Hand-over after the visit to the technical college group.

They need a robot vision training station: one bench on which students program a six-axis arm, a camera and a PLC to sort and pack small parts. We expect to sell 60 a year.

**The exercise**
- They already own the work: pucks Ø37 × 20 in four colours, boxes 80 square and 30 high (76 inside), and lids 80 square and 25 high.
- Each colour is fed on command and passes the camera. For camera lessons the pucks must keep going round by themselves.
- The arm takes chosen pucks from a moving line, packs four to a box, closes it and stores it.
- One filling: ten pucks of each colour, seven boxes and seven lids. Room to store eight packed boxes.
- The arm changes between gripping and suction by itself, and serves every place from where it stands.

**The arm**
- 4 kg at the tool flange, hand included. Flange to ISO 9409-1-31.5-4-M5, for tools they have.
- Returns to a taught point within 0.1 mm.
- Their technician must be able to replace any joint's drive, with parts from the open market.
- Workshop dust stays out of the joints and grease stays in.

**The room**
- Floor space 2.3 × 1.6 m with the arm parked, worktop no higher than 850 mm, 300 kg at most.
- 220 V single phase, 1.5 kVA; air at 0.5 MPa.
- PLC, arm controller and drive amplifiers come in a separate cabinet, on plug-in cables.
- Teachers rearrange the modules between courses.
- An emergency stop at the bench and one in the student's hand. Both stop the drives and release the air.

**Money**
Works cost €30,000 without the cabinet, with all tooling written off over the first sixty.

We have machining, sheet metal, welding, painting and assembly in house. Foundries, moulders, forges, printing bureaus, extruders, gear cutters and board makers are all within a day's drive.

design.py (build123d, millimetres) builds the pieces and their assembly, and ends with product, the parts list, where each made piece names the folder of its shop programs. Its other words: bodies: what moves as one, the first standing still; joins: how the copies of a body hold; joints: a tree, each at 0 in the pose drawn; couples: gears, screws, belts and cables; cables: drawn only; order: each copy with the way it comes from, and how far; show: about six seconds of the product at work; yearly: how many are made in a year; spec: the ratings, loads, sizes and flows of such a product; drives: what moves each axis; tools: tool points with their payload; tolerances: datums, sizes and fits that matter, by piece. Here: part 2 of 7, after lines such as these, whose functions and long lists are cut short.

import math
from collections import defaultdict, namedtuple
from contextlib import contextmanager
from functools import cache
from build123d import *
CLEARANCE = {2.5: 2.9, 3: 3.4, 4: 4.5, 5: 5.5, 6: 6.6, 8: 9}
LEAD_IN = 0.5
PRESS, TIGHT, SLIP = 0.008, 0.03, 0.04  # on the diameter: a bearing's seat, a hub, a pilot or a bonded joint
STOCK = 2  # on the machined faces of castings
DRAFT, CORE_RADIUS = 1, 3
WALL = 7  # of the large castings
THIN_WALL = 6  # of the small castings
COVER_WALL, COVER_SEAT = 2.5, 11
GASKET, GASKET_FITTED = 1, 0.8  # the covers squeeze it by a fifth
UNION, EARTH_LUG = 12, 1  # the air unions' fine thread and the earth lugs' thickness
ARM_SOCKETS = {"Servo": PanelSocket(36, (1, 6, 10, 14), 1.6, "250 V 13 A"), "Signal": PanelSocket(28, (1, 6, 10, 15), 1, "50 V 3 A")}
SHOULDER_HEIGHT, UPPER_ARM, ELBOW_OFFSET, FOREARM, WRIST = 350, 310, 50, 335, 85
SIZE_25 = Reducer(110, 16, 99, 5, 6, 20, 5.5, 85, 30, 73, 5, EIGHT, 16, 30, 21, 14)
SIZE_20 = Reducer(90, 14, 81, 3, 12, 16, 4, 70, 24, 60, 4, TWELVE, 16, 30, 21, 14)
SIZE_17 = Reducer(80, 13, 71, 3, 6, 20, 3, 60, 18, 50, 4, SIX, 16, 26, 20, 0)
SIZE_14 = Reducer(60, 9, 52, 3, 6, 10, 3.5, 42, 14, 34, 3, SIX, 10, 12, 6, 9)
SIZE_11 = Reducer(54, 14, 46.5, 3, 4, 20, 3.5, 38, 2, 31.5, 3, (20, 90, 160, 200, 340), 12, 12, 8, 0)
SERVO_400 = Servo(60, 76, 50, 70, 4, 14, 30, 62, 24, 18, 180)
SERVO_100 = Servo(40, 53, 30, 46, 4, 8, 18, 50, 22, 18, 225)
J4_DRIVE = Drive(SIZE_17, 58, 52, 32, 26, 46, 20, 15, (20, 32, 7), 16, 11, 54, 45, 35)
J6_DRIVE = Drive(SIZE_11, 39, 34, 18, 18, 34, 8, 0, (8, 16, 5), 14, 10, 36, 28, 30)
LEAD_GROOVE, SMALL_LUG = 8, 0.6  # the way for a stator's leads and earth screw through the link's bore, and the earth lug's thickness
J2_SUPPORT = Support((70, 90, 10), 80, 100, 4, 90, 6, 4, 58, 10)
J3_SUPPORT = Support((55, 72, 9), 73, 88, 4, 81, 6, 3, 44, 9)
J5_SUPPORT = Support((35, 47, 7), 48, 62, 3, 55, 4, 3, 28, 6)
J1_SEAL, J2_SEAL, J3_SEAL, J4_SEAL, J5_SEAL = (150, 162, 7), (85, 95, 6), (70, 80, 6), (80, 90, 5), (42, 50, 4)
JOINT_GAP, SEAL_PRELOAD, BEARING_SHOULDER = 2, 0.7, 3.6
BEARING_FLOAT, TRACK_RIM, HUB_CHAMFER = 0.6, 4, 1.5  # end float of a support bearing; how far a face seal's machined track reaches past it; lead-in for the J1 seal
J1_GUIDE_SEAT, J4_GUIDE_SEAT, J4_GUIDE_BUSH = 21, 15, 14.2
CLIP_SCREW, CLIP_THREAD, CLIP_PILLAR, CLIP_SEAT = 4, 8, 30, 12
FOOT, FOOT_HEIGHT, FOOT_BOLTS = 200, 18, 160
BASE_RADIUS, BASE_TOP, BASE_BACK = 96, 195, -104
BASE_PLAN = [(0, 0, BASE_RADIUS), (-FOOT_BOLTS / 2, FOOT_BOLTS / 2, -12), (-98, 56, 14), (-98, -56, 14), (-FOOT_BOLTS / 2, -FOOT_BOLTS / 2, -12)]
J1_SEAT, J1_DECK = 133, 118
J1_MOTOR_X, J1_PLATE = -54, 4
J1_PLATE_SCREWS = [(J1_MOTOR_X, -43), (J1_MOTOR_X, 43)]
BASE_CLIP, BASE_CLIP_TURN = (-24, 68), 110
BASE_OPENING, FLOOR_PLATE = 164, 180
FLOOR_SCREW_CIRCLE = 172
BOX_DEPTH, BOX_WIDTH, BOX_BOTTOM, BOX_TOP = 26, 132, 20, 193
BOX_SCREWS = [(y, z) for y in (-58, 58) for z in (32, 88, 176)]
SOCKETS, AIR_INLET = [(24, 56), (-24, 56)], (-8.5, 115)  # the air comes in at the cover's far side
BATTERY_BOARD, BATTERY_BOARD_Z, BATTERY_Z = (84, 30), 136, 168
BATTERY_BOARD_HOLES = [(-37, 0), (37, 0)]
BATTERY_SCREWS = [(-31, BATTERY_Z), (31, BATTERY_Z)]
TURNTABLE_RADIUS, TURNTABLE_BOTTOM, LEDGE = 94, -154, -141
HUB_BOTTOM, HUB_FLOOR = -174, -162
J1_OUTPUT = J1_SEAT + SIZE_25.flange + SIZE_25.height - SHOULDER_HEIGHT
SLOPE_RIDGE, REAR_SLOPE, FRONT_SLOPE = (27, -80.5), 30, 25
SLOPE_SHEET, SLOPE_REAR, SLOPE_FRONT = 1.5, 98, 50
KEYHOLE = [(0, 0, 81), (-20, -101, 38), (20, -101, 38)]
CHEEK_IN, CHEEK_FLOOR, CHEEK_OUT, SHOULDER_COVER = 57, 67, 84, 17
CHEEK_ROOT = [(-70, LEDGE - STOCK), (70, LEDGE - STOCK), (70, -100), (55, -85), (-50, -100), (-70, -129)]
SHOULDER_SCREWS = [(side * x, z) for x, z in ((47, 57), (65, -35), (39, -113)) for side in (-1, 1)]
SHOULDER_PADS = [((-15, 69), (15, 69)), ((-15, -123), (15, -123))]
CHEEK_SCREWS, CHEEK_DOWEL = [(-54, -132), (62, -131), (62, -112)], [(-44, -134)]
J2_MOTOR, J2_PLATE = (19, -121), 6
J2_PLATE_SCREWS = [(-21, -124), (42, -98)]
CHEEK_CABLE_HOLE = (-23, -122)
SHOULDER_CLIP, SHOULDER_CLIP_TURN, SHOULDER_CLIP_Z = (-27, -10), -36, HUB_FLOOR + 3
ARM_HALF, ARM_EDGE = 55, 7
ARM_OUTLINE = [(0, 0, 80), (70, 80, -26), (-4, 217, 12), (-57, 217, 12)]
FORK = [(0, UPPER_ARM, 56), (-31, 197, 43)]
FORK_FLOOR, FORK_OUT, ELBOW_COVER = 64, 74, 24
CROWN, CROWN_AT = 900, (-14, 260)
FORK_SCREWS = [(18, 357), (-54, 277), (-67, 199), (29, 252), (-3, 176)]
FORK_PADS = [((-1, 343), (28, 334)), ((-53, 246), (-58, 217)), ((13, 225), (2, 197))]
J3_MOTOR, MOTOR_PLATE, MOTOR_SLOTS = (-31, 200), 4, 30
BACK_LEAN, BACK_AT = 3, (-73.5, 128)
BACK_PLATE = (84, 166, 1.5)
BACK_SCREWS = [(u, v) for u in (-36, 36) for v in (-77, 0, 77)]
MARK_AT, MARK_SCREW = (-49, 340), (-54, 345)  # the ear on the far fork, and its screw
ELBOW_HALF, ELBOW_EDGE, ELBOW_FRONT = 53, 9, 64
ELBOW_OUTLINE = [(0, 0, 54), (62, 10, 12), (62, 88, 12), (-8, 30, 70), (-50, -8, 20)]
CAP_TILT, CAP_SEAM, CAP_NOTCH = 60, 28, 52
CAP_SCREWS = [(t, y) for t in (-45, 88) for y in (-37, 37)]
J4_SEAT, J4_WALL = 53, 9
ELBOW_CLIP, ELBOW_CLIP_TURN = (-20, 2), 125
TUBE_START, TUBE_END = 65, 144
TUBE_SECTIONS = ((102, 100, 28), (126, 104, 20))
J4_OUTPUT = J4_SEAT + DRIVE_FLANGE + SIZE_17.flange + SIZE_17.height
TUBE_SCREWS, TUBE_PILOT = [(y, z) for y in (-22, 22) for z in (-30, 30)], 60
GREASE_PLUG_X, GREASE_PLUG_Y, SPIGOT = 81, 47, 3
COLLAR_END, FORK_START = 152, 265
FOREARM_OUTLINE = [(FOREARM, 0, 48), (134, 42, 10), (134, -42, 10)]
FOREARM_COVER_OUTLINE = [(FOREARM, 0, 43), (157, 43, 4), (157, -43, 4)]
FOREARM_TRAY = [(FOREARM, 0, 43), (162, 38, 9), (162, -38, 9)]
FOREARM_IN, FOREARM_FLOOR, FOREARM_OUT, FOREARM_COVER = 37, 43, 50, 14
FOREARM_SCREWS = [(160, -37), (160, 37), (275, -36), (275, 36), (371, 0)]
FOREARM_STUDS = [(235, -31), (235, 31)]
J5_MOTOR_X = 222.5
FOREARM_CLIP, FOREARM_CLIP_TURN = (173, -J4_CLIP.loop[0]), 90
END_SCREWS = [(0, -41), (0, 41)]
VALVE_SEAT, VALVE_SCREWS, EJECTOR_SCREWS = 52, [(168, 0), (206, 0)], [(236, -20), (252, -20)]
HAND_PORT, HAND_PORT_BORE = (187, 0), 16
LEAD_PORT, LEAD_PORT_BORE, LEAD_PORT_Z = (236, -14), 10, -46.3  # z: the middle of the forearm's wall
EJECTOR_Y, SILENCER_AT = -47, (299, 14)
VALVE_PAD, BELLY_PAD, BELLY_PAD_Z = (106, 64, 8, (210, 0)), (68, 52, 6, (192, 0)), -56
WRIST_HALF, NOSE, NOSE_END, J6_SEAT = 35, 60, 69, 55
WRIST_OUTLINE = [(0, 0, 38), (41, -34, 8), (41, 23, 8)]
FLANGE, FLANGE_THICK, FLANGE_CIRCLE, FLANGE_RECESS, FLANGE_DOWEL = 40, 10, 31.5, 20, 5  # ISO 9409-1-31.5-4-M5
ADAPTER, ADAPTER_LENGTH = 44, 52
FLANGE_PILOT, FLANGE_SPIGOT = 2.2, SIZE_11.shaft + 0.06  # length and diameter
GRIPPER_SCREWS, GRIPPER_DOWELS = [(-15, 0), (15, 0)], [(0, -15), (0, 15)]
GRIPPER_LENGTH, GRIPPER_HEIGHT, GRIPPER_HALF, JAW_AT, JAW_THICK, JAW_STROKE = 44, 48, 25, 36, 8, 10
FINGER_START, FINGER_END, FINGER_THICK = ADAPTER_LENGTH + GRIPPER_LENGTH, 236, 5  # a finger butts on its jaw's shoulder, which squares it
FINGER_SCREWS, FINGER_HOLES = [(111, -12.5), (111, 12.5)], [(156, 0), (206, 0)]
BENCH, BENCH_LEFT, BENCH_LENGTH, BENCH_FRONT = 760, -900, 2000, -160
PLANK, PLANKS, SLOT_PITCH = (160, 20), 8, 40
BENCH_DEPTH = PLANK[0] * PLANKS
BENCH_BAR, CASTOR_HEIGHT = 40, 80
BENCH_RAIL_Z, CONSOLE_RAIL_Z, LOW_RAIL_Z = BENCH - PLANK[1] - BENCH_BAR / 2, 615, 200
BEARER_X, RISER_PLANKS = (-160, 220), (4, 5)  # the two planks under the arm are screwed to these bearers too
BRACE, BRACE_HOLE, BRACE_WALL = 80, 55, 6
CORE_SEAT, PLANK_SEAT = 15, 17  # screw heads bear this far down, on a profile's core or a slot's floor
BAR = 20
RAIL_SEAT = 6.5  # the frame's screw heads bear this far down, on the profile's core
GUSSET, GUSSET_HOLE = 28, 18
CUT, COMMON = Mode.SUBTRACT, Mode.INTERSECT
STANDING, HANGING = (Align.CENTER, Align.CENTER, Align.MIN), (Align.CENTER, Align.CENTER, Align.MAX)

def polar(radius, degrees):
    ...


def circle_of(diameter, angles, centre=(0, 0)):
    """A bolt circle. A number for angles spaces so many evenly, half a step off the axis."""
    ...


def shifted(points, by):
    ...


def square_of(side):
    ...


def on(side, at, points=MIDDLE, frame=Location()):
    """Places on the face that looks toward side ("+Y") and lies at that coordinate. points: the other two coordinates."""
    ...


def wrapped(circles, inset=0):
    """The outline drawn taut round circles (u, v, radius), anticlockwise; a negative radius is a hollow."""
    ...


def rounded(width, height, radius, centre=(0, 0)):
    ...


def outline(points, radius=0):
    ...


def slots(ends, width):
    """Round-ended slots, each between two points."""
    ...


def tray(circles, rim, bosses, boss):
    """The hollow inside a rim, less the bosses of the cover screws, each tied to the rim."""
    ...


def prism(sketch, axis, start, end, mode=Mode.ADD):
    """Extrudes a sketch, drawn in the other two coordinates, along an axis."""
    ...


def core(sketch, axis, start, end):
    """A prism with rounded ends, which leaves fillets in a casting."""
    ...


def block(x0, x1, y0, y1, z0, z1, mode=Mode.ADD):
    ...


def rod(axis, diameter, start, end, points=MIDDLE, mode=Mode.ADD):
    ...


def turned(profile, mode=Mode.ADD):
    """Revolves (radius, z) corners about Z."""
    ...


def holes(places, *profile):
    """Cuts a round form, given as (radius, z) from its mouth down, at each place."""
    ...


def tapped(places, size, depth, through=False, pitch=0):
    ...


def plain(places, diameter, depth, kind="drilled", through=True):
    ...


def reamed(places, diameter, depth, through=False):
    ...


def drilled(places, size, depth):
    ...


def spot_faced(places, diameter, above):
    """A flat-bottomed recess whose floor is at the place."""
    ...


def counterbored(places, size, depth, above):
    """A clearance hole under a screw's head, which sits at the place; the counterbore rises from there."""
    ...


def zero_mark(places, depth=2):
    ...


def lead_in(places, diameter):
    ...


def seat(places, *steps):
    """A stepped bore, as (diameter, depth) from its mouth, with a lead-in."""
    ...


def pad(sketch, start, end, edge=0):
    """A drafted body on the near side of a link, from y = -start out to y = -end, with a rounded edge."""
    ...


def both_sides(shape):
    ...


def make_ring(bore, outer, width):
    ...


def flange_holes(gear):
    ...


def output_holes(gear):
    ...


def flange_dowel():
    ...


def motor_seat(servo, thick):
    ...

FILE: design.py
def make_j1_motor_plate():
    with BuildPart() as part:
        prism(rounded(66, 104, 6), "Z", 0, J1_PLATE)
        motor_seat(SERVO_400, J1_PLATE)
        prism(slots([((-1.5, y), (1.5, y)) for _, y in J1_PLATE_SCREWS], CLEARANCE[5]), "Z", 0, J1_PLATE, CUT)
    return part.part


def j2_plate_holes():
    """The plate's two tapped holes, seen from the belt; the motor lies square to the rear slope."""
    points = [Vector(x - J2_MOTOR[0], z - J2_MOTOR[1]).rotate(Axis.Z, -REAR_SLOPE) for x, z in J2_PLATE_SCREWS]
    return [(p.X, -p.Y) for p in points]


def make_j2_motor_plate():
    with BuildPart() as part:
        prism(wrapped([(-24.5, 24.5, 5.5), (-37, -16, 6), (-24.5, -24.5, 5.5), (24.5, -24.5, 5.5), (32, -8.5, 6), (24.5, 24.5, 5.5)]), "Z", 0, J2_PLATE)
        motor_seat(SERVO_400, J2_PLATE)
        tapped(on("+Z", J2_PLATE, j2_plate_holes()), 5, J2_PLATE, through=True)
    return part.part


def make_small_motor_plate():
    with BuildPart() as part:
        prism(wrapped([(MOTOR_SLOTS, 0, 6.5), (16, 16, 7), (-16, 16, 7), (-MOTOR_SLOTS, 0, 6.5), (-16, -16, 7), (16, -16, 7)]), "Z", 0, MOTOR_PLATE)
        motor_seat(SERVO_100, MOTOR_PLATE)
        prism(slots([((x - 0.5, 0), (x + 1, 0)) for x in (-MOTOR_SLOTS, MOTOR_SLOTS - 0.5)], CLEARANCE[4]), "Z", 0, MOTOR_PLATE, CUT)
    return part.part


# ================================================================ arm castings: the skin as cast, the room that the core leaves, and the machined piece
def reducer_seat(gear, centre, floor, web, top):
    """On the belt side of a fork: the pilot for a reducer's flange, the way for its output ring and its tapped holes."""
    holes(on("+Y", floor, [centre]), (gear.outer / 2, top - floor), (gear.outer / 2, 0), (gear.ring / 2 + 1.5, 0), (gear.ring / 2 + 1.5, -web))
    tapped(on("+Y", floor, shifted(flange_holes(gear), centre)), gear.screw, web, through=True)


def track_cut(seal):
    return seal[1] + 2 * TRACK_RIM + 1


def seal_track(seal, centre, face, mode=Mode.ADD):
    """The stock on a fork's inner face where the face seal runs, or its removal."""
    rod("Y", track_cut(seal) - (mode != CUT), face - STOCK, face, [centre], mode)


def lead_groove(drive, start, end, height):
    rod("X", LEAD_GROOVE, start, end, [(-drive.outer / 2 - 0.5, height)])


def sleeve_seat(support, centre, floor):
    """On the cable side of a fork: a spot face and the pilot for a bearing sleeve."""
    rod("Y", support.flange + 1, -floor, -floor - STOCK, [centre], CUT)
    seat(on("-Y", -floor, [centre]), (support.pilot, support.web))
    tapped(on("-Y", -floor, circle_of(support.circle, support.count, centre)), support.screw, support.web, through=True)


def barrel_seats(gear, support, seal, half, output, floor):
    """In a link's barrel: seal and pilot for the reducer's output on one side, the support bearing on the other."""
    seat(on("+Y", half), (seal[1], seal[2]), (gear.ring, half - output))
    counterbored(on("-Y", output - floor, output_holes(gear)), gear.out_screw, floor, 1.5)
    _, outer, width = support.bearing
    seat(on("-Y", -half), (outer - PRESS, width), (outer - BEARING_SHOULDER, width + 3))


def barrel_core(gear, support, half, output, floor):
    """Leaves the bosses for those seats in the core, and cores their bores."""
    _, outer, width = support.bearing
    rod("Y", gear.ring + 20, output - floor - 1, half, mode=CUT)
    rod("Y", outer + 12, -half, width + 3 - half, mode=CUT)
    rod("Y", outer - 9, -half - 1, width + 4 - half)
    rod("Y", gear.ring - 4, output + STOCK, half + 1)
    rod("Y", gear.out_circle - 18, 0, half)


CLIP_SEATS = {"base": on("-Z", J1_DECK + 4, [BASE_CLIP])[0] * Rot(0, 0, BASE_CLIP_TURN),
              "shoulder": on("+Z", SHOULDER_CLIP_Z, [SHOULDER_CLIP])[0] * Rot(0, 0, SHOULDER_CLIP_TURN),
              "elbow": on("-X", J4_SEAT - J4_WALL, [ELBOW_CLIP])[0] * Rot(0, 0, ELBOW_CLIP_TURN),
              "forearm": on("-Y", FOREARM_IN, [FOREARM_CLIP])[0] * Rot(0, 0, FOREARM_CLIP_TURN)}


def clip_boss(link, height=0):
    """Leaves the boss under a harness clip, with its stock, in a link's core."""
    with Locations(CLIP_SEATS[link] * Pos(0, 0, STOCK)):
        Cylinder((CLIP_SEAT - 1) / 2, STOCK + height, align=HANGING, mode=CUT)


def clip_seat(link, through=False):
    """Inside a link: the spot face and the tapped hole for a harness clip or its pillar."""
    spot_faced([CLIP_SEATS[link]], CLIP_SEAT, STOCK)
    tapped([CLIP_SEATS[link]], CLIP_SCREW, CLIP_THREAD, through)


@cache
def base_skin():
    with BuildPart() as part:
        extrude(Plane.XY.offset(-STOCK) * rounded(FOOT, FOOT, 14), FOOT_HEIGHT + STOCK, taper=2 * DRAFT)
        extrude(Plane.XY.offset(-STOCK) * wrapped(BASE_PLAN), BASE_TOP + 2 * STOCK, taper=DRAFT)
        extrude(Plane.XY.offset(-STOCK) * wrapped(BASE_PLAN, -2.5), 42, taper=DRAFT)
        block(BASE_BACK - STOCK, -FOOT, -FOOT, FOOT, -FOOT, FOOT, CUT)
    return part.part


@cache
def base_room():
    with BuildPart() as part:
        add(core(wrapped(BASE_PLAN, WALL + 2), "Z", 14, BASE_TOP - 10))
        block(BASE_BACK + WALL, -FOOT, -FOOT, FOOT, 0, FOOT, CUT)
        block(-FOOT, FOOT, -FOOT, FOOT, J1_DECK + 4, J1_DECK + 4 + WALL, CUT)
        rod("Z", SIZE_25.outer + 12, J1_DECK + 4, J1_SEAT + 4, mode=CUT)
        rod("Z", 20, J1_DECK - STOCK, J1_DECK + 4 + WALL, J1_PLATE_SCREWS, CUT)
        rod("X", 16, BASE_BACK, BASE_BACK + 13, BOX_SCREWS, CUT)
        clip_boss("base")
        rod("Z", SIZE_25.outer - 4, J1_SEAT + STOCK, J1_SEAT + 5)
        rod("Z", 84, J1_DECK - 4, J1_SEAT + 4)
        prism(slots([((0, 0), (J1_MOTOR_X, 0))], 38), "Z", J1_DECK - 4, J1_SEAT + 6)
        rod("Z", J1_SEAL[1] - 10, BASE_TOP - 11, BASE_TOP + STOCK + 1)
        rod("Z", BASE_OPENING, -STOCK - 1, 15)
        prism(rounded(96, 80, 10, (0, 70)), "X", BASE_BACK - STOCK - 1, BASE_BACK + WALL + 1)
    return part.part


def make_base():
    with BuildPart() as part:
        add(base_skin())
        add(base_room(), mode=CUT)
        block(BASE_BACK, FOOT, -FOOT, FOOT, 0, BASE_TOP, COMMON)
        seat(on("+Z", BASE_TOP), (J1_SEAL[1], J1_SEAL[2]), (J1_SEAL[0] + 6, 10))
        seat(on("+Z", J1_SEAT + 4), (SIZE_25.outer, 4))
        tapped(on("+Z", J1_SEAT, flange_holes(SIZE_25)), SIZE_25.screw, J1_SEAT - J1_DECK - 4, through=True)
        spot_faced(on("-Z", J1_DECK, J1_PLATE_SCREWS), 21, STOCK)
        tapped(on("-Z", J1_DECK, J1_PLATE_SCREWS), 5, 4 + WALL, through=True)
        clip_seat("base", through=True)
        rod("Z", FLOOR_PLATE + 1, 0, 4, mode=CUT)
        tapped(on("-Z", 4, circle_of(FLOOR_SCREW_CIRCLE, 4)), 3, 6)
        spot_faced(on("+Z", FOOT_HEIGHT - 1, square_of(FOOT_BOLTS)), 17, 1)
        drilled(on("+Z", FOOT_HEIGHT, square_of(FOOT_BOLTS)), 8, FOOT_HEIGHT)
        tapped(on("-X", BASE_BACK, BOX_SCREWS), 4, 13, through=True)
        tapped(on("-X", BASE_BACK, BATTERY_SCREWS + shifted(BATTERY_BOARD_HOLES, (0, BATTERY_BOARD_Z))), 3, WALL, through=True)
        zero_mark(on("+Y", BASE_RADIUS - 3, [(0, BASE_TOP - 6)]))
    return part.part


def make_floor_plate():
    with BuildPart() as part:
        rod("Z", FLOOR_PLATE, 0, 2)
        drilled(on("+Z", 2, circle_of(FLOOR_SCREW_CIRCLE, 4)), 3, 2)
    return part.part


def make_connector_cover():
    """It stands on x = 0 and reaches back."""
    middle, height = (BOX_TOP + BOX_BOTTOM) / 2, BOX_TOP - BOX_BOTTOM
    with BuildPart() as part:
        prism(rounded(BOX_WIDTH, height, 16, (0, middle)), "X", 0, -BOX_DEPTH)
        fillet(part.faces().sort_by(Axis.X)[0].edges(), 9)
        with BuildPart(mode=CUT) as room:
            prism(rounded(BOX_WIDTH - 6, height - 6, 13, (0, middle)), "X", 0, 3 - BOX_DEPTH)
            fillet(room.faces().sort_by(Axis.X)[0].edges(), 6)
            rod("X", 16, 0, -BOX_DEPTH, BOX_SCREWS, CUT)
        drilled(on("-X", -8, BOX_SCREWS), 4, 8)
        prism(slots([((y, z), (1.2 * y, z)) for y, z in BOX_SCREWS], 10), "X", -8, -BOX_DEPTH, CUT)
        for socket, at in zip(ARM_SOCKETS.values(), SOCKETS):
            rod("X", socket.shell + 0.4, 0, -BOX_DEPTH, [at], CUT)
        rod("Y", UNION + 0.4, BOX_WIDTH / 2 - 4, BOX_WIDTH / 2, [AIR_INLET], CUT)
    return part.part


def make_socket(socket):
    """A keyed round panel socket; z = 0 is the outside of a 3 mm wall."""
    r = socket.shell / 2
    spacing = 2 * (r - 4.5) / (len(socket.rings) - 1)
    with BuildPart() as part:
        turned([(0, -14), (r, -14), (r, 0), (r + 3, 0), (r + 3, 2), (r, 2), (r, 4), (r - 2, 4), (r - 2, -4), (0, -4)])
        block(r - 3, r - 1.5, -1, 1, -4, 4)
        rod("Z", socket.pin, -4, 2, [p for k, count in enumerate(socket.rings) for p in circle_of(k * spacing, count)])
    return part.part


def make_socket_nut(socket):
    return make_ring(socket.shell, socket.shell + 6, 4)


def make_back_shell(socket):
    """It screws onto a socket from behind the wall, covers its contacts and clamps its cables."""
    r, cable = socket.shell / 2, socket.shell / 4
    with BuildPart() as part:
        turned([(r, -3), (r + 3, -3), (r + 3, -30), (cable + 4, -36), (cable + 4, -48), (cable, -48), (cable, -34), (r, -28)])
    return part.part


def make_battery():
    with BuildPart() as part:
        prism(rounded(52, 18, 4), "Z", 0, 16)
        prism(rounded(70, 10, 3), "Z", 0, 3)
        drilled(on("+Z", 3, [(y, 0) for y, _ in BATTERY_SCREWS]), 3, 3)
    return part.part


def circuit_board(size, fixing_holes):
    with BuildPart() as part:
        block(-size[0] / 2, size[0] / 2, -size[1] / 2, size[1] / 2, 0, 1.6)
        rod("Z", 3.2, 0, 1.6, fixing_holes, CUT)
    return part.part


def make_battery_board():
    return circuit_board(BATTERY_BOARD, BATTERY_BOARD_HOLES)


def roof(drop, bottom):
    """The shoulder's side view: two slopes that clear the upper arm at both ends of its swing."""
    x, z = SLOPE_RIDGE[0], SLOPE_RIDGE[1] - drop
    return outline([(x, z), (-110, z - (110 + x) * math.tan(math.radians(REAR_SLOPE))), (-110, bottom), (110, bottom), (110, z - (110 - x) * math.tan(math.radians(FRONT_SLOPE)))])


def slope_frames():
    """Two frames at the ridge, with z square to the rear and to the front slope."""
    ridge = Pos(SLOPE_RIDGE[0], 0, SLOPE_RIDGE[1])
    return ridge * Rot(0, -REAR_SLOPE, 0), ridge * Rot(0, FRONT_SLOPE, 0)


def slope_screws(lift):
    rear, front = slope_frames()
    return on("+Z", lift, [(7 - SLOPE_REAR, y) for y in (-30, 30)], rear) + on("+Z", lift, [(SLOPE_FRONT - 7, y) for y in (-30, 30)], front)


@cache
def cheek_skin():
    """The cheek on the cable side; the one on the belt side is its mirror."""
    with BuildPart() as part:
        add(pad(outline(CHEEK_ROOT), CHEEK_IN, CHEEK_OUT + STOCK))
        rod("Z", 2 * TURNTABLE_RADIUS, -200, 0, mode=COMMON)
        add(pad(wrapped(KEYHOLE), CHEEK_IN, CHEEK_OUT + STOCK))
    return part.part


def cheek_tray(side):
    prism(tray(KEYHOLE, 6, SHOULDER_SCREWS, 11), "Y", side * (CHEEK_FLOOR + STOCK), side * (CHEEK_OUT + STOCK + 1))


@cache
def shoulder_skin():
    with BuildPart() as part:
        rod("Z", 2 * TURNTABLE_RADIUS, TURNTABLE_BOTTOM - STOCK, 0)
        prism(roof(0, -200), "Y", -100, 100, COMMON)
        block(-100, 100, -100, -CHEEK_IN - STOCK, LEDGE + STOCK, 0, CUT)
        block(-100, 100, CHEEK_IN, 100, LEDGE, 0, CUT)
        add(cheek_skin().mirror(Plane.XZ))
        seal_track(J2_SEAL, (0, 0), CHEEK_IN)
        rod("Z", J1_SEAL[0] + 2 * STOCK, HUB_BOTTOM - STOCK, TURNTABLE_BOTTOM)
    return part.part


@cache
def shoulder_room():
    with BuildPart() as part:
        rod("Z", 2 * (TURNTABLE_RADIUS - WALL), TURNTABLE_BOTTOM + 6, 0)
        prism(roof(8, -200), "Y", -40, CHEEK_IN, COMMON)
        block(-100, -66, -100, 100, -200, 0, CUT)
        rod("Z", 132, HUB_FLOOR, TURNTABLE_BOTTOM + 8)
        clip_boss("shoulder", SHOULDER_CLIP_Z - HUB_FLOOR)
        block(-100, 100, CHEEK_IN, 100, -200, 0, CUT)
        block(-100, 100, -100, -CHEEK_IN + 6, -200, 0, CUT)
        prism(outline([(-37, TURNTABLE_BOTTOM + 6), (55, TURNTABLE_BOTTOM + 6), (55, -70), (-37, -70)]), "Y", -CHEEK_IN + 3, -39)
        block(-37, 55, -CHEEK_IN - 6, -39, LEDGE + STOCK, -70)
        block(-45, 59, -41, CHEEK_IN, TURNTABLE_BOTTOM + 6, -70)
        rod("Y", 79, 38, CHEEK_IN, [J2_MOTOR])
        rod("Y", 38, CHEEK_IN - 1, CHEEK_FLOOR + 3, [(J2_MOTOR[0], J2_MOTOR[1] + 7)])
        rod("Y", SIZE_25.ring - 2, CHEEK_IN - STOCK - 1, CHEEK_FLOOR + 3)
        cheek_tray(1)
    return part.part


def make_shoulder():
    with BuildPart() as part:
        add(shoulder_skin())
        add(shoulder_room(), mode=CUT)
        block(-100, 100, CHEEK_OUT, 100, LEDGE, 100, CUT)
        block(-100, 100, -100, -CHEEK_IN, LEDGE, 0, CUT)
        with BuildPart(mode=CUT):
            rod("Z", 200, HUB_BOTTOM - STOCK, TURNTABLE_BOTTOM)
            hub = J1_SEAL[0] / 2
            turned([(0, HUB_BOTTOM), (hub - HUB_CHAMFER, HUB_BOTTOM), (hub, HUB_BOTTOM + HUB_CHAMFER), (hub, TURNTABLE_BOTTOM), (0, TURNTABLE_BOTTOM)], CUT)
        seal_track(J2_SEAL, (0, 0), CHEEK_IN, CUT)
        seat(on("-Z", HUB_BOTTOM), (SIZE_25.ring, J1_OUTPUT - HUB_BOTTOM), (J1_GUIDE_SEAT, HUB_FLOOR - HUB_BOTTOM))
        spot_faced(on("+Z", HUB_FLOOR - 1), J1_GUIDE_SEAT + 6, 1)
        lead_in(on("+Z", HUB_FLOOR - 1), J1_GUIDE_SEAT)
        counterbored(on("+Z", HUB_FLOOR - 1, output_holes(SIZE_25)), SIZE_25.out_screw, 9, 1)
        clip_seat("shoulder")
        reducer_seat(SIZE_25, (0, 0), CHEEK_FLOOR, CHEEK_FLOOR - CHEEK_IN, CHEEK_FLOOR + STOCK)
        tapped(on("+Y", CHEEK_OUT, SHOULDER_SCREWS), 4, 10)
        counterbored(on("+Y", CHEEK_FLOOR + 1, J2_PLATE_SCREWS), 6, CHEEK_FLOOR + 1 - CHEEK_IN, 1)  # oversize, to tension the belt
        tapped(on("-Y", -CHEEK_IN, CHEEK_SCREWS), 5, 12)
        reamed(on("-Y", -CHEEK_IN, CHEEK_DOWEL), 4, 6)
        tapped(slope_screws(0), 3, 6)
        zero_mark(on("+Y", TURNTABLE_RADIUS, [(0, TURNTABLE_BOTTOM + 6)]) + on("-X", -KEYHOLE[0][2], [(CHEEK_IN + 5, 0)]))
    return part.part


@cache
def cheek_room():
    with BuildPart() as part:
        cheek_tray(-1)
        rod("Y", J2_SUPPORT.pilot - 5, 1 - CHEEK_IN + STOCK, -CHEEK_FLOOR - 3)
        rod("Y", 21, 1 - CHEEK_IN + STOCK, -CHEEK_FLOOR - 3, [CHEEK_CABLE_HOLE])
    return part.part


def make_shoulder_cheek():
    with BuildPart() as part:
        add(cheek_skin())
        add(cheek_room(), mode=CUT)
        block(-100, 100, -CHEEK_OUT, 0, LEDGE, 100, COMMON)
        sleeve_seat(J2_SUPPORT, (0, 0), CHEEK_FLOOR)
        tapped(on("-Y", -CHEEK_OUT, SHOULDER_SCREWS), 4, 10)
        counterbored(on("-Y", -CHEEK_IN - 6, CHEEK_SCREWS), 5, 6, 22)
        reamed(on("+Y", -CHEEK_IN, CHEEK_DOWEL), 4, 7)
    return part.part


def bent(points, thick, radius):
    """The section of a bent sheet: points follow one face, and the sheet lies to their left."""
    line = [Vector(*p) for p in points]
    ways = [(b - a).normalized() for a, b in zip(line, line[1:])]
    left = [Vector(-w.Y, w.X) for w in ways]
    mitres = [left[0], *[(a + b) / (1 + a.dot(b)) for a, b in zip(left, left[1:])], left[-1]]
    other = [p + m * thick for p, m in zip(line, mitres)]
    with BuildSketch() as section:
        Polygon(*line, *other[::-1], align=None)
        for k in range(1, len(line) - 1):
            turns_left = ways[k - 1].cross(ways[k]).Z > 0
            for corner, r in ((line[k], radius + thick * turns_left), (other[k], radius + thick * (not turns_left))):
                fillet(section.vertices().sort_by_distance(corner)[0], r)
    return section.sketch


SLOPE_LINE = shifted([polar(SLOPE_REAR, 180 + REAR_SLOPE), (0, 0), polar(SLOPE_FRONT, -FRONT_SLOPE)], SLOPE_RIDGE)


def make_slope_plate():
    with BuildPart() as part:
        prism(bent(SLOPE_LINE, SLOPE_SHEET, SLOPE_SHEET), "Y", 0.5 - CHEEK_IN, CHEEK_IN - 0.5)
        drilled(slope_screws(SLOPE_SHEET), 3, SLOPE_SHEET)
    return part.part


def crowned(sketch, height, crown, edge):
    """A body on y = 0 whose top is flat, or a sphere of radius crown, with a rounded edge."""
    with BuildPart() as body:
        prism(sketch, "Y", 0, -height - bool(crown))
        if crown:
            with Locations((CROWN_AT[0], crown - height, CROWN_AT[1])):
                Sphere(crown, mode=COMMON)
        if edge:
            fillet(body.faces().sort_by(Axis.Y)[0].edges(), edge)
    return body.part


def side_cover(circles, height, crown, edge, screws, pads):
    """A cover on the cable side, standing on y = 0, with pads for the user's cable clips."""
    with BuildPart() as part:
        add(crowned(wrapped(circles, 0.5), height, crown, edge))
        add(crowned(slots(pads, 11), height + 1, crown, 0))
        with BuildPart(mode=CUT):
            add(crowned(wrapped(circles, 0.5 + COVER_WALL), height - COVER_WALL, crown, edge - COVER_WALL))
            prism(tray(circles, 1, screws, 10), "Y", 0, -height, COMMON)
        counterbored(on("-Y", -COVER_SEAT, screws), 4, COVER_SEAT, height)
        rod("Y", 3.3, 8 - height, -height - 2, [p for ends in pads for p in ends], CUT)
    return part.part


def make_shoulder_cover():
    return side_cover(KEYHOLE, SHOULDER_COVER, 0, 6, SHOULDER_SCREWS, SHOULDER_PADS)


@cache
def make_near_elbow_cover():
    return side_cover(FORK, ELBOW_COVER, CROWN, 5, FORK_SCREWS, FORK_PADS)


def make_far_elbow_cover():
    with BuildPart() as part:
        add(make_near_elbow_cover())
        mirror(about=Plane.XZ, mode=Mode.REPLACE)
    return part.part


def make_forearm_cover():
    with BuildPart() as part:
        prism(wrapped(FOREARM_COVER_OUTLINE), "Y", 0, -FOREARM_COVER)
        chamfer(part.faces().sort_by(Axis.Y)[0].edges(), 3)
        fillet(part.faces().sort_by(Axis.Y)[0].edges(), 2)
        rod("Y", 8, 1 - FOREARM_COVER, -FOREARM_COVER - 0.8, FOREARM_STUDS)
        prism(tray(FOREARM_COVER_OUTLINE, 3, FOREARM_SCREWS, 10), "Y", 0, COVER_WALL - FOREARM_COVER, CUT)
        counterbored(on("-Y", 7 - FOREARM_COVER, FOREARM_SCREWS), 3, FOREARM_COVER, FOREARM_COVER)
        rod("Y", 3.3, 1 - FOREARM_COVER, -FOREARM_COVER - 1, FOREARM_STUDS, CUT)
    return part.part


def gasket(circles, rim, screws, size):
    with BuildPart() as part:
        prism(wrapped(circles, 0.6), "Y", 0, -GASKET)
        prism(tray(circles, rim, screws, 2.5 * size), "Y", 0, -GASKET, CUT)
        drilled(on("-Y", -GASKET, screws), size, GASKET)
    return part.part


def make_shoulder_gasket():
    return gasket(KEYHOLE, 5, SHOULDER_SCREWS, 4)


def make_elbow_gasket():
    return gasket(FORK, 5, FORK_SCREWS, 4)


def make_forearm_gasket():
    return gasket(FOREARM_COVER_OUTLINE, 3.8, FOREARM_SCREWS, 3)


def back_frame():
    """The seat of the upper arm's back plate: z looks back, y runs up the arm."""
    return Pos(BACK_AT[0], 0, BACK_AT[1]) * Rot(0, BACK_LEAN, 0) * Plane((0, 0, 0), (0, -1, 0), (-1, 0, 0)).location * Pos(0, 0, -1)


@cache
def upper_arm_skin():
    with BuildPart() as part:
        add(both_sides(pad(wrapped(ARM_OUTLINE), 0, ARM_HALF, ARM_EDGE)))
        add(both_sides(pad(wrapped(FORK), ARM_HALF, FORK_OUT + STOCK)))
        with BuildPart():  # the forks' roots run into the rounded edges
            prism(wrapped(FORK), "Y", ARM_EDGE - ARM_HALF + 1, -ARM_HALF)
            prism(wrapped(FORK), "Y", ARM_HALF - ARM_EDGE - 1, ARM_HALF)
            prism(wrapped(ARM_OUTLINE, 1.5), "Y", -ARM_HALF, ARM_HALF, COMMON)
        add(pad(rounded(20, 22, 4, MARK_AT), ARM_HALF, ARM_HALF + 12).mirror(Plane.XZ))
        seal_track(J3_SEAL, (0, UPPER_ARM), ARM_HALF)
    return part.part


@cache
def upper_arm_room():
    output = CHEEK_FLOOR - SIZE_25.height
    with BuildPart() as part:
        add(core(wrapped(ARM_OUTLINE, WALL), "Y", WALL - ARM_HALF, ARM_HALF - WALL))
        add([place * Solid.make_cylinder(6, 12, Plane.XY.offset(-12)) for place in on("+Z", 0, BACK_SCREWS, back_frame())], mode=CUT)
        barrel_core(SIZE_25, J2_SUPPORT, ARM_HALF, output, 8)
        extrude(back_frame() * Pos(0, 0, 4) * rounded(58, 140, 10), -14)
        for side in (-1, 1):
            prism(tray(FORK, 5.5, FORK_SCREWS, 10), "Y", side * (FORK_FLOOR + STOCK), side * (FORK_OUT + STOCK + 1))
        prism(rounded(44, 44, 5, (J3_MOTOR[0], J3_MOTOR[1] - 0.5)), "Y", 0, FORK_FLOOR + 3)
        prism(rounded(44, 52, 16, (J3_MOTOR[0], 190)), "Y", 0, -FORK_FLOOR - 3)
        rod("Y", SIZE_20.ring - 2, ARM_HALF - STOCK - 1, FORK_FLOOR + 3, [(0, UPPER_ARM)])
        rod("Y", J3_SUPPORT.pilot - 5, 1 - ARM_HALF, -FORK_FLOOR - 3, [(0, UPPER_ARM)])
    return part.part


def motor_plate_screws(centre, along):
    return shifted([polar(side * MOTOR_SLOTS, along) for side in (-1, 1)], centre)


def motor_plate_seat(centre, along):
    corners = [Vector(*p).rotate(Axis.Z, along) for p in ((MOTOR_SLOTS, 0), (16, 16), (-16, 16), (0.8 - MOTOR_SLOTS, 0), (-16, -16), (16, -16))]
    return wrapped([(centre[0] + p.X, centre[1] + p.Y, 8) for p in corners])


def back_seat():
    return rounded(BACK_PLATE[0] + 2, BACK_PLATE[1] + 2, 6)


def make_upper_arm():
    with BuildPart() as part:
        add(upper_arm_skin())
        add(upper_arm_room(), mode=CUT)
        block(-200, 200, -FORK_OUT, FORK_OUT, -200, 400, COMMON)
        barrel_seats(SIZE_25, J2_SUPPORT, J2_SEAL, ARM_HALF, CHEEK_FLOOR - SIZE_25.height, 8)
        reducer_seat(SIZE_20, (0, UPPER_ARM), FORK_FLOOR, FORK_FLOOR - ARM_HALF, FORK_OUT)
        seal_track(J3_SEAL, (0, UPPER_ARM), ARM_HALF, CUT)
        sleeve_seat(J3_SUPPORT, (0, UPPER_ARM), FORK_FLOOR)
        prism(motor_plate_seat(J3_MOTOR, 90), "Y", FORK_FLOOR, FORK_OUT, CUT)
        tapped(on("+Y", FORK_FLOOR, motor_plate_screws(J3_MOTOR, 90)), 4, 7.5)
        tapped(on("+Y", FORK_OUT, FORK_SCREWS) + on("-Y", -FORK_OUT, FORK_SCREWS), 4, 10)
        tapped(on("+Y", ARM_HALF + 12, [MARK_SCREW]), 4, 12, through=True)
        extrude(back_frame() * back_seat(), 12, mode=CUT)
        tapped(on("+Z", 0, BACK_SCREWS, back_frame()), 4, 8)
        zero_mark(on("-X", -ARM_OUTLINE[0][2], [(ARM_HALF - 10, 0)]) + on("+X", FORK[0][2], [(ARM_HALF + 5, UPPER_ARM)]))
    return part.part


def make_back_plate():
    with BuildPart() as part:
        prism(rounded(*BACK_PLATE[:2], 5), "Z", 0, BACK_PLATE[2])
        drilled(on("+Z", BACK_PLATE[2], BACK_SCREWS), 4, BACK_PLATE[2])
    return part.part

def cap_frame():
    """The seam between the elbow and its cap: z points into the cap."""
    return Rot(0, -CAP_TILT, 0) * Pos(0, 0, CAP_SEAM)


def beyond_seam(gap):
    return cap_frame() * Solid.make_box(300, 300, 100, Plane((-150, -150, gap)))


@cache
def elbow_body():
    with BuildPart() as part:
        add(both_sides(pad(wrapped(ELBOW_OUTLINE), 0, ELBOW_HALF, ELBOW_EDGE)))
    return part.part


@cache
def elbow_skin():
    with BuildPart() as part:
        add(elbow_body())
        block(ELBOW_FRONT + STOCK, 100, -100, 100, -100, 200, CUT)
        with BuildPart(mode=CUT):
            add(beyond_seam(0))
            rod("Y", 2 * CAP_NOTCH - 1, -100, 100, mode=CUT)
    return part.part


@cache
def elbow_room():
    with BuildPart() as part:
        add(core(wrapped(ELBOW_OUTLINE, THIN_WALL + 0.5), "Y", THIN_WALL - ELBOW_HALF, ELBOW_HALF - THIN_WALL))
        block(J4_SEAT - J4_WALL, 100, -100, 100, -100, 200, CUT)
        add([place * Solid.make_cylinder(6, 16, Plane.XY.offset(-16)) for place in on("+Z", 0, CAP_SCREWS, cap_frame())], mode=CUT)
        barrel_core(SIZE_20, J3_SUPPORT, ELBOW_HALF, FORK_FLOOR - SIZE_20.height, 7)
        clip_boss("elbow")
        rod("X", J4_DRIVE.outer + 2, 30, J4_SEAT + 3, [(0, ELBOW_OFFSET)])
        lead_groove(J4_DRIVE, 30, J4_SEAT + 3, ELBOW_OFFSET)
        rod("X", SIZE_17.outer - 4, J4_SEAT + STOCK, ELBOW_FRONT + STOCK + 1, [(0, ELBOW_OFFSET)])
    return part.part


def make_elbow():
    with BuildPart() as part:
        add(elbow_skin())
        add(elbow_room(), mode=CUT)
        block(ELBOW_FRONT, 100, -100, 100, -100, 200, CUT)
        barrel_seats(SIZE_20, J3_SUPPORT, J3_SEAL, ELBOW_HALF, FORK_FLOOR - SIZE_20.height, 7)
        seat(on("+X", ELBOW_FRONT, [(0, ELBOW_OFFSET)]), (SIZE_17.outer, ELBOW_FRONT - J4_SEAT))
        tapped(on("+X", J4_SEAT, shifted(flange_holes(SIZE_17), (0, ELBOW_OFFSET))), SIZE_17.screw, 7)
        tapped(on("+Z", 0, CAP_SCREWS, cap_frame()), 4, 9)
        clip_seat("elbow")
        zero_mark(on("-Z", -ELBOW_OUTLINE[0][2], [(0, ELBOW_HALF - 12)]) + on("+Y", ELBOW_HALF, [(ELBOW_FRONT - 5, ELBOW_OFFSET)]))
    return part.part


def make_elbow_cap():
    with BuildPart() as part:
        add(elbow_body())
        with BuildPart(mode=CUT):
            add(both_sides(pad(wrapped(ELBOW_OUTLINE, COVER_WALL), 0, ELBOW_HALF - COVER_WALL, ELBOW_EDGE - COVER_WALL)))
            add([place * Solid.make_cylinder(6, 60) for place in on("+Z", 0, CAP_SCREWS, cap_frame())], mode=CUT)
        add(beyond_seam(0), mode=COMMON)
        for side in (-1, 1):
            rod("Y", 2 * CAP_NOTCH + 1.4, side * (ELBOW_HALF - THIN_WALL - 1), side * 60, mode=CUT)
        counterbored(on("+Z", 9, CAP_SCREWS, cap_frame()), 4, 9, 60)
    return part.part


def tube_section(x, inset=0):
    share = (x - TUBE_START) / (TUBE_END - TUBE_START)
    width, height, corner = (a + (b - a) * share for a, b in zip(*TUBE_SECTIONS))
    return Plane.YZ.offset(x) * rounded(width - 2 * inset, height - 2 * inset, corner - inset)


@cache
def forearm_tube_skin():
    with BuildPart() as part:
        loft([tube_section(TUBE_START - STOCK), tube_section(TUBE_END + STOCK)], ruled=True)
    return part.part


@cache
def forearm_tube_room():
    with BuildPart() as part:
        loft([tube_section(x, THIN_WALL) for x in (TUBE_START + 8, J4_OUTPUT - 4)], ruled=True)
        rod("Y", 18, -40, -70, [(GREASE_PLUG_X, 0)], CUT)
        loft([tube_section(x, THIN_WALL) for x in (J4_OUTPUT + 8, TUBE_END - 10)], ruled=True)
        rod("X", SIZE_17.outer - 1, TUBE_START - STOCK - 1, TUBE_START + 9)
        rod("X", SIZE_17.ring - 4, J4_OUTPUT - 5, J4_OUTPUT - STOCK)
        rod("X", TUBE_PILOT - 4, TUBE_END - 11, TUBE_END + STOCK + 1)
    return part.part


def make_forearm_tube():
    with BuildPart() as part:
        add(forearm_tube_skin())
        add(forearm_tube_room(), mode=CUT)
        block(TUBE_START, TUBE_END, -100, 100, -100, 100, COMMON)
        seat(on("-X", TUBE_START), (J4_SEAL[1], J4_SEAL[2]), (SIZE_17.outer + 3, 8))
        seat(on("-X", J4_OUTPUT - 4), (SIZE_17.ring, 4), (J4_GUIDE_SEAT, 12))
        spot_faced(on("+X", J4_OUTPUT + 7), J4_GUIDE_SEAT + 6, 1)
        lead_in(on("+X", J4_OUTPUT + 7), J4_GUIDE_SEAT)
        zero_mark(on("+Y", TUBE_SECTIONS[0][0] / 2 + 1, [(TUBE_START + 4, 0)]))
        counterbored(on("+X", J4_OUTPUT + 7, output_holes(SIZE_17)), SIZE_17.out_screw, 7, 1)
        seat(on("+X", TUBE_END), (TUBE_PILOT, 10))
        tapped(on("+X", TUBE_END, TUBE_SCREWS), 5, 10, through=True)
        spot_faced(on("-Y", -GREASE_PLUG_Y, [(GREASE_PLUG_X, 0)]), 12, 8)
        tapped(on("-Y", -GREASE_PLUG_Y, [(GREASE_PLUG_X, 0)]), 6, 8, through=True)
    return part.part


def drafted_pad(plan, root, top):
    """A pad on the forearm's back or belly, drafted to both sides of the parting."""
    length, width, corner, centre = plan
    with BuildPart() as body:
        add(both_sides(pad(outline([(centre[0] + dx, z) for dx, z in ((-length / 2, root), (length / 2, root), (length / 2, top), (-length / 2, top))][::1 if top > root else -1]), 0, width / 2)))
        prism(rounded(length + 0.2, width, corner, centre), "Z", root, top, COMMON)
    return body.part


@cache
def forearm_skin():
    with BuildPart() as part:
        add(both_sides(pad(wrapped(FOREARM_OUTLINE), 0, FOREARM_OUT + STOCK, 5)))
        block(COLLAR_END - 1, 0, -100, 100, -100, 100, CUT)
        prism(rounded(*TUBE_SECTIONS[1]), "X", TUBE_END - STOCK, COLLAR_END)
        rod("X", TUBE_PILOT + 2 * STOCK, TUBE_END - SPIGOT - STOCK, TUBE_END)
        add([drafted_pad(VALVE_PAD, 44, VALVE_SEAT + STOCK + 0.5), drafted_pad(BELLY_PAD, -44, BELLY_PAD_Z)])
        block(FORK_START, 400, -FOREARM_IN, FOREARM_IN, -100, 100, CUT)
        seal_track(J5_SEAL, (FOREARM, 0), FOREARM_IN)
    return part.part


@cache
def forearm_room():
    with BuildPart() as part:
        prism(wrapped(FOREARM_OUTLINE, THIN_WALL + 1), "Y", -FOREARM_IN, FOREARM_IN)
        block(COLLAR_END + 1, FORK_START - THIN_WALL, -100, 100, -100, 100, COMMON)
        clip_boss("forearm")
        rod("X", 46, TUBE_END - 6, COLLAR_END + 2)
        prism(rounded(58, 72, 6), "X", FORK_START - THIN_WALL - 1, FORK_START + 1)
        for side in (-1, 1):
            prism(tray(FOREARM_TRAY, 4, FOREARM_SCREWS, 9), "Y", side * (FOREARM_FLOOR + STOCK), side * (FOREARM_OUT + STOCK + 1))
        prism(rounded(44, 44, 5, (J5_MOTOR_X, 0)), "Y", 0, FOREARM_FLOOR + 3)
        prism(rounded(84, 60, 12, (208, 0)), "Y", 0, -FOREARM_FLOOR - 3)
        rod("Y", SIZE_14.ring - 2, FOREARM_IN - STOCK - 1, FOREARM_FLOOR + 3, [(FOREARM, 0)])
        rod("Y", J5_SUPPORT.pilot - 5, 1 - FOREARM_IN, -FOREARM_FLOOR - 3, [(FOREARM, 0)])
    return part.part


def make_forearm():
    with BuildPart() as part:
        add(forearm_skin())
        add(forearm_room(), mode=CUT)
        for side in (-1, 1):
            block(COLLAR_END, 400, side * FOREARM_OUT, side * 100, -100, 100, CUT)
        block(COLLAR_END, 400, -100, 100, VALVE_SEAT, 100, CUT)
        with BuildPart(mode=CUT):
            block(100, TUBE_END, -100, 100, -100, 100)
            rod("X", TUBE_PILOT - SLIP, TUBE_END - SPIGOT, TUBE_END, mode=CUT)
        drilled(on("+X", COLLAR_END + 1, TUBE_SCREWS), 5, 9)
        reducer_seat(SIZE_14, (FOREARM, 0), FOREARM_FLOOR, FOREARM_FLOOR - FOREARM_IN, FOREARM_OUT)
        seal_track(J5_SEAL, (FOREARM, 0), FOREARM_IN, CUT)
        zero_mark(on("+Z", FOREARM_OUTLINE[0][2], [(FOREARM, FOREARM_IN + 5)]))
        sleeve_seat(J5_SUPPORT, (FOREARM, 0), FOREARM_FLOOR)
        prism(motor_plate_seat((J5_MOTOR_X, 0), 0), "Y", FOREARM_FLOOR, FOREARM_OUT, CUT)
        tapped(on("+Y", FOREARM_FLOOR, motor_plate_screws((J5_MOTOR_X, 0), 0)), 4, FOREARM_FLOOR - FOREARM_IN, through=True)
        tapped(on("+Y", FOREARM_OUT, FOREARM_SCREWS) + on("-Y", -FOREARM_OUT, FOREARM_SCREWS), 3, 7)
        tapped(on("+X", FORK_START, END_SCREWS), 3, 7, through=True)
        clip_seat("forearm", through=True)
        tapped(on("+Z", VALVE_SEAT, VALVE_SCREWS + EJECTOR_SCREWS), 4, 11, through=True)
        plain(on("+Z", VALVE_SEAT, [HAND_PORT]), HAND_PORT_BORE, 12)
        plain(on("-Z", -52, [LEAD_PORT]), LEAD_PORT_BORE, 12)
    return part.part


def make_forearm_end_plate():
    with BuildPart() as part:
        prism(rounded(68, 92, 4), "Z", 0, 1.5)
        drilled(on("+Z", 1.5, END_SCREWS), 3, 1.5)
    return part.part


@cache
def wrist_skin():
    with BuildPart() as part:
        add(both_sides(pad(wrapped(WRIST_OUTLINE), 0, WRIST_HALF, 4)))
        rod("X", NOSE, 30, NOSE_END + STOCK)
    return part.part


@cache
def wrist_room():
    with BuildPart() as part:
        prism(wrapped(WRIST_OUTLINE, THIN_WALL), "Y", THIN_WALL - WRIST_HALF, WRIST_HALF - THIN_WALL)
        barrel_core(SIZE_14, J5_SUPPORT, WRIST_HALF, FOREARM_FLOOR - SIZE_14.height, 5)
        rod("X", J6_DRIVE.outer + 2, 20, J6_SEAT + 3)
        lead_groove(J6_DRIVE, 20, J6_SEAT + 3, 0)
        rod("X", SIZE_11.outer - 4, J6_SEAT + STOCK, NOSE_END + STOCK + 1)
    return part.part


def make_wrist():
    with BuildPart() as part:
        add(wrist_skin())
        add(wrist_room(), mode=CUT)
        block(NOSE_END, 100, -50, 50, -50, 50, CUT)
        barrel_seats(SIZE_14, J5_SUPPORT, J5_SEAL, WRIST_HALF, FOREARM_FLOOR - SIZE_14.height, 5)
        seat(on("+X", NOSE_END), (SIZE_11.outer, NOSE_END - J6_SEAT))
        tapped(on("+X", J6_SEAT, flange_holes(SIZE_11)), SIZE_11.screw, 7)
        zero_mark(on("+Z", WRIST_OUTLINE[0][2], [(0, WRIST_HALF - 8)]))
        zero_mark(on("+Y", NOSE / 2, [(NOSE_END - 4, 0)]), 1)
    return part.part


# ================================================================ hand
def make_tool_flange():
    """ISO 9409-1-31.5-4-M5; z = 0 is the tool face. A short dowel clocks it to the reducer, and leaves 6 mm of its hole for a tool's own."""
    r, recess, pilot, end = FLANGE / 2, FLANGE_RECESS / 2, FLANGE_SPIGOT / 2, -FLANGE_THICK - FLANGE_PILOT
    with BuildPart() as part:
        turned([(0, -6), (recess, -6), (recess, -LEAD_IN), (recess + LEAD_IN, 0), (r - LEAD_IN, 0), (r, -LEAD_IN), (r, -FLANGE_THICK), (pilot, -FLANGE_THICK), (pilot, end + LEAD_IN), (pilot - LEAD_IN, end), (0, end)])
        tapped(on("+Z", 0, circle_of(FLANGE_CIRCLE, 4)), 5, FLANGE_THICK, through=True)
        counterbored(on("+Z", -4, output_holes(SIZE_11)), 3, FLANGE_THICK, 4)
        reamed(on("+Z", 0, flange_dowel()), FLANGE_DOWEL, FLANGE_THICK, through=True)
        zero_mark(on("+X", r, [(0, -FLANGE_THICK / 2)]), 1)
    return part.part


def make_hand_adapter():
    r, pilot = ADAPTER / 2, FLANGE_RECESS / 2 - 0.02
    with BuildPart() as part:
        turned([(0, -4), (pilot - LEAD_IN, -4), (pilot, LEAD_IN - 4), (pilot, 0), (r - LEAD_IN, 0), (r, LEAD_IN), (r, ADAPTER_LENGTH - LEAD_IN), (r - LEAD_IN, ADAPTER_LENGTH), (0, ADAPTER_LENGTH)])
        counterbored(on("+Z", 18, circle_of(FLANGE_CIRCLE, 4)), 5, 18, ADAPTER_LENGTH)
        reamed(on("-Z", 0, flange_dowel()), FLANGE_DOWEL, 7)
        reamed(on("+Z", ADAPTER_LENGTH, GRIPPER_DOWELS), 4, 7)
        tapped(on("+Z", ADAPTER_LENGTH, GRIPPER_SCREWS), 4, 10)
    return part.part


JAW_RODS = [(ADAPTER_LENGTH + 14, -12), (ADAPTER_LENGTH + 32, 12)]


def make_gripper_body():
    """A wide parallel gripper; x runs out along the tool from the flange's face."""
    start = ADAPTER_LENGTH
    with BuildPart() as part:
        prism(rounded(GRIPPER_LENGTH, GRIPPER_HEIGHT, 3, (start + GRIPPER_LENGTH / 2, 0)), "Y", -GRIPPER_HALF, GRIPPER_HALF)
        rod("Z", 9, GRIPPER_HEIGHT / 2, GRIPPER_HEIGHT / 2 + 12, [(start + 30, -14), (start + 30, 14)])  # speed valves
        rod("Z", 6, GRIPPER_HEIGHT / 2, GRIPPER_HEIGHT / 2 + 26, [(start + 30, -14), (start + 30, 14)])
        rod("X", 8, start + 14, start + 30, [(y, GRIPPER_HEIGHT / 2 + 7) for y in (-14, 14)])
        rod("Y", 8.1, -GRIPPER_HALF, GRIPPER_HALF, JAW_RODS + [(x, -z) for x, z in JAW_RODS], CUT)
        counterbored(on("+X", start + 8, GRIPPER_SCREWS), 4, 8, GRIPPER_LENGTH)
        plain(on("-X", start, GRIPPER_DOWELS), 4.03, 5.5)
    return part.part


def make_gripper_jaw():
    with BuildPart() as part:
        prism(rounded(GRIPPER_LENGTH, GRIPPER_HEIGHT, 3, (ADAPTER_LENGTH + GRIPPER_LENGTH / 2, 0)), "Y", -JAW_AT, -JAW_AT - JAW_THICK - 4)
        block(FINGER_START - 4, FINGER_START + 24, -JAW_AT, -JAW_AT - JAW_THICK, -20, 20)
        rod("Y", 8, -JAW_AT, 10, JAW_RODS)
        rod("Y", 14, -JAW_AT - JAW_THICK - 1, -JAW_AT - JAW_THICK - 4, JAW_RODS, CUT)
        rod("Y", 8, -JAW_AT - JAW_THICK, -JAW_AT - JAW_THICK - 4, JAW_RODS)
        rod("Y", 8.4, -JAW_AT, -JAW_AT - JAW_THICK - 4, [(x, -z) for x, z in JAW_RODS], CUT)
        tapped(on("-Y", -JAW_AT - JAW_THICK, FINGER_SCREWS), 4, JAW_THICK, through=True)
    return part.part


def make_finger():
    with BuildPart() as part:
        half = [(FINGER_START, 21), (FINGER_START + 24, 21), (FINGER_START + 33, 11), (FINGER_END, 11)]
        prism(outline([(x, -z) for x, z in half] + half[::-1], 3), "Y", 0, -FINGER_THICK)
        drilled(on("-Y", -FINGER_THICK, FINGER_SCREWS), 4, FINGER_THICK)
        tapped(on("-Y", -FINGER_THICK, FINGER_HOLES), 3, FINGER_THICK, through=True)
    return part.part


def make_hose_barb():
    """An elbow on the far finger; it leads the vacuum through the finger into a suction tool."""
    with BuildPart() as part:
        turned([(0, -4), (1.5, -4), (1.5, 0), (2.75, 0), (2.75, 6), (0, 6)])
        rod("X", 2.4, -8, 0, [(0, 4)])
        rod("Z", 1.2, -4, 5, mode=CUT)
        rod("X", 1, -8, 0, [(0, 4)], CUT)
    return part.part


def make_valve_cover():
    """Covers the hand port on the forearm and carries the valve; z = 0 is its seat."""
    with BuildPart() as part:
        prism(rounded(66, 70, 8, (HAND_PORT[0] - 1, 0)), "Z", 0, 15)
        fillet(part.faces().sort_by(Axis.Z)[-1].edges(), 4)
        prism(rounded(26, 56, 5, HAND_PORT), "Z", 0, 12, CUT)
        rod("Z", HAND_PORT_BORE, 0, 15, [HAND_PORT], CUT)
        drilled(on("+Z", 15, VALVE_SCREWS), 4, 15)
    return part.part


def make_hand_valve():
    """Two valves on a block whose ports open downward. The block also passes the ejector's vacuum on to the hand."""
    with BuildPart() as part:
        prism(rounded(50, 30, 2, HAND_PORT), "Z", 0, 4)
        block(HAND_PORT[0] - 13, HAND_PORT[0] + 13, -34, 34, 0, 22)
        rod("Y", 11, -35, 35, [(HAND_PORT[0] + dx, 12) for dx in (-6.5, 6.5)])
        rod("X", 8, HAND_PORT[0], HAND_PORT[0] + 26, [(y, 13) for y in (-26, -14, 14)])
        drilled(on("+Z", 4, VALVE_SCREWS), 4, 4)
    return part.part


def make_ejector():
    """A vacuum ejector with its foot and fittings; z = 0 is its seat. It stands beside the wrist's swing."""
    y, (end, _) = EJECTOR_Y, SILENCER_AT
    with BuildPart() as part:
        block(229, 262, y - 9, -12, 0, 4)
        block(257, end, y - 9, y + 9, 4, 41)
        rod("X", 11, 238, 257, [(y, 18)])
        rod("Z", 9, 41, 53, [(266, y)])
        rod("Y", 7, y - 11, y - 9, [(268, 9), (289, 9)])
        rod("X", 10, end - 6, end, [(y, SILENCER_AT[1])], CUT)
        drilled(on("+Z", 4, EJECTOR_SCREWS), 4, 4)
    return part.part


def make_silencer():
    with BuildPart() as part:
        turned([(0, -6), (5, -6), (5, 0), (8, 0), (8, 27), (7, 28), (0, 28)])
        with Locations((0, 0, 11), (0, 0, 20)):
            with PolarLocations(8, 8):
                Box(2, 2, 6, mode=CUT)  # vents
    return part.part


# ================================================================ aluminium profiles and their fittings
def slot_outline(opening, lip, width, shoulder, floor_width, depth):
    """A T-slot that goes down from v = 0."""
    half = [(opening / 2, 1), (opening / 2, -lip), (width / 2, -lip), (width / 2, -shoulder), (floor_width / 2, -depth)]
    return half + [(-u, v) for u, v in half[::-1]]


SLOT_6, SLOT_8, BENCH_SLOT = slot_outline(6, 1.8, 10.4, 3.4, 4.2, RAIL_SEAT), slot_outline(8, 3, 14, 9, 8, 13), slot_outline(8, 3, 14, 13, 11, PLANK_SEAT)


def cells(size, module):
    return [(k + 0.5) * module - size / 2 for k in range(round(size / module))]


@cache
def profile_section(width, height, module=BAR):
    """A slotted profile with a slot in each cell's face and a screw port in each cell."""
    slot, port = SLOT_8 if module == BENCH_BAR else SLOT_6, 6.75 if module > BAR else 4.2
    ports = [(u, v) for u in cells(width, module) for v in cells(height, module)]
    mouths = [Location((u, side * height / 2), 90 - 90 * side) for u in cells(width, module) for side in (-1, 1)]
    mouths += [Location((side * width / 2, v), -90 * side) for v in cells(height, module) for side in (-1, 1)]
    with BuildSketch() as section:
        RectangleRounded(width, height, 1)
        with Locations(*mouths):
            Polygon(*slot[::-1], align=None, mode=CUT)
        with Locations(*ports):
            Circle(port / 2, mode=CUT)
        if module > BAR:
            with Locations(*square_of(0.68 * module)):
                Rectangle(0.2 * module, 0.2 * module, mode=CUT)
        elif len(ports) > 1:
            with Locations(*[((a[0] + b[0]) / 2, (a[1] + b[1]) / 2) for a, b in zip(ports, ports[1:])]):
                Rectangle(*((6, 16) if width > height else (16, 6)), mode=CUT)
    return section.sketch


@cache
def plank_section():
    width, height = PLANK
    with BuildSketch() as section:
        RectangleRounded(width, height, 1)
        with Locations(*[(u, height / 2) for u in cells(width, SLOT_PITCH)]):
            Polygon(*BENCH_SLOT[::-1], align=None, mode=CUT)
        with GridLocations(SLOT_PITCH, 0, 3, 1):
            RectangleRounded(20, height - 6, 1, mode=CUT)
        with GridLocations(width - 13, 0, 2, 1):
            RectangleRounded(7, height - 6, 1, mode=CUT)
    return section.sketch


def bar(length, width=BAR, height=BAR, module=BAR, ends=True):
    """A sawn profile along X about the origin; ends: its ports are tapped."""
    prism(profile_section(width, height, module), "X", -length / 2, length / 2)
    if ends:
        ports = [(u, v) for u in cells(width, module) for v in cells(height, module)]
        size = 8 if module > BAR else 5
        tapped(on("+X", length / 2, ports) + on("-X", -length / 2, ports), size, 3.4 * size, through=True)


def core_holes(side, points, size, across=BAR):
    """Screw holes through a profile, counterbored through the slot's lips from that side."""
    counterbored(on(side, (across / 2 - RAIL_SEAT) * (1 if side[0] == "+" else -1), points), size, across - RAIL_SEAT, RAIL_SEAT)


def plain_bar(length, width=BAR, height=BAR, module=BAR):
    with BuildPart() as part:
        bar(length, width, height, module)
    return part.part


def make_slot_nut(size, opening, lip, width, floor_width, depth):
    """z = 0 is the profile's face; the slot runs along X."""
    half = [(opening / 2 - 0.2, -0.4), (opening / 2 - 0.2, -lip), (width / 2, -lip), (width / 2, -1.75 * lip), (floor_width / 2, -depth)]
    with BuildPart() as nut:
        prism(outline([(-u, v) for u, v in half] + half[::-1]), "X", -1.25 * size, 1.25 * size)
        rod("Z", size, 0, -depth, mode=CUT)
        if size > opening - 1:
            block(-2 * size, 2 * size, -opening, opening, 0, -lip, CUT)
    return nut.part


def corner_bracket(leg, width, wall, hole, screw):
    """Die-cast, with its legs along X and Z."""
    rib = width / 8
    with BuildPart() as part:
        prism(outline([(0, 0), (leg, 0), (leg, wall), (wall, leg), (0, leg)]), "Y", -width / 2, width / 2)
        block(wall, leg, rib - width / 2, width / 2 - rib, wall, leg, CUT)
        drilled(on("+Z", wall, [(hole, 0)]) + on("+X", wall, [(0, hole)]), screw, wall)
    return part.part


def make_gusset():
    return corner_bracket(GUSSET, BAR, 3, GUSSET_HOLE, 4)


def make_bench_brace():
    return corner_bracket(BRACE, BENCH_BAR, BRACE_WALL, BRACE_HOLE, 8)


# ================================================================ bench
LEG_TOP = BENCH - PLANK[1] - BENCH_BAR
LEG_MIDDLE = (LEG_TOP + CASTOR_HEIGHT) / 2
LEG_X, LEG_Y = (BENCH_LEFT + BENCH_BAR / 2, BENCH_LEFT + BENCH_LENGTH - BENCH_BAR / 2), (BENCH_FRONT + BENCH_BAR / 2, BENCH_FRONT + BENCH_DEPTH - BENCH_BAR / 2)
BENCH_MIDDLE = (sum(LEG_X) / 2, sum(LEG_Y) / 2)
LONG_RAIL_Z, SIDE_RAIL_Z = (BENCH_RAIL_Z - BENCH_BAR, CONSOLE_RAIL_Z, LOW_RAIL_Z), LOW_RAIL_Z + BENCH_BAR
PLANK_SCREWS = [(x - BENCH_MIDDLE[0], y) for x, y in zip(LEG_X, (-20, 20))]
RISER_PLANK_SCREWS = PLANK_SCREWS + [(x - BENCH_MIDDLE[0], y) for x in BEARER_X for y in (-60, 60)]
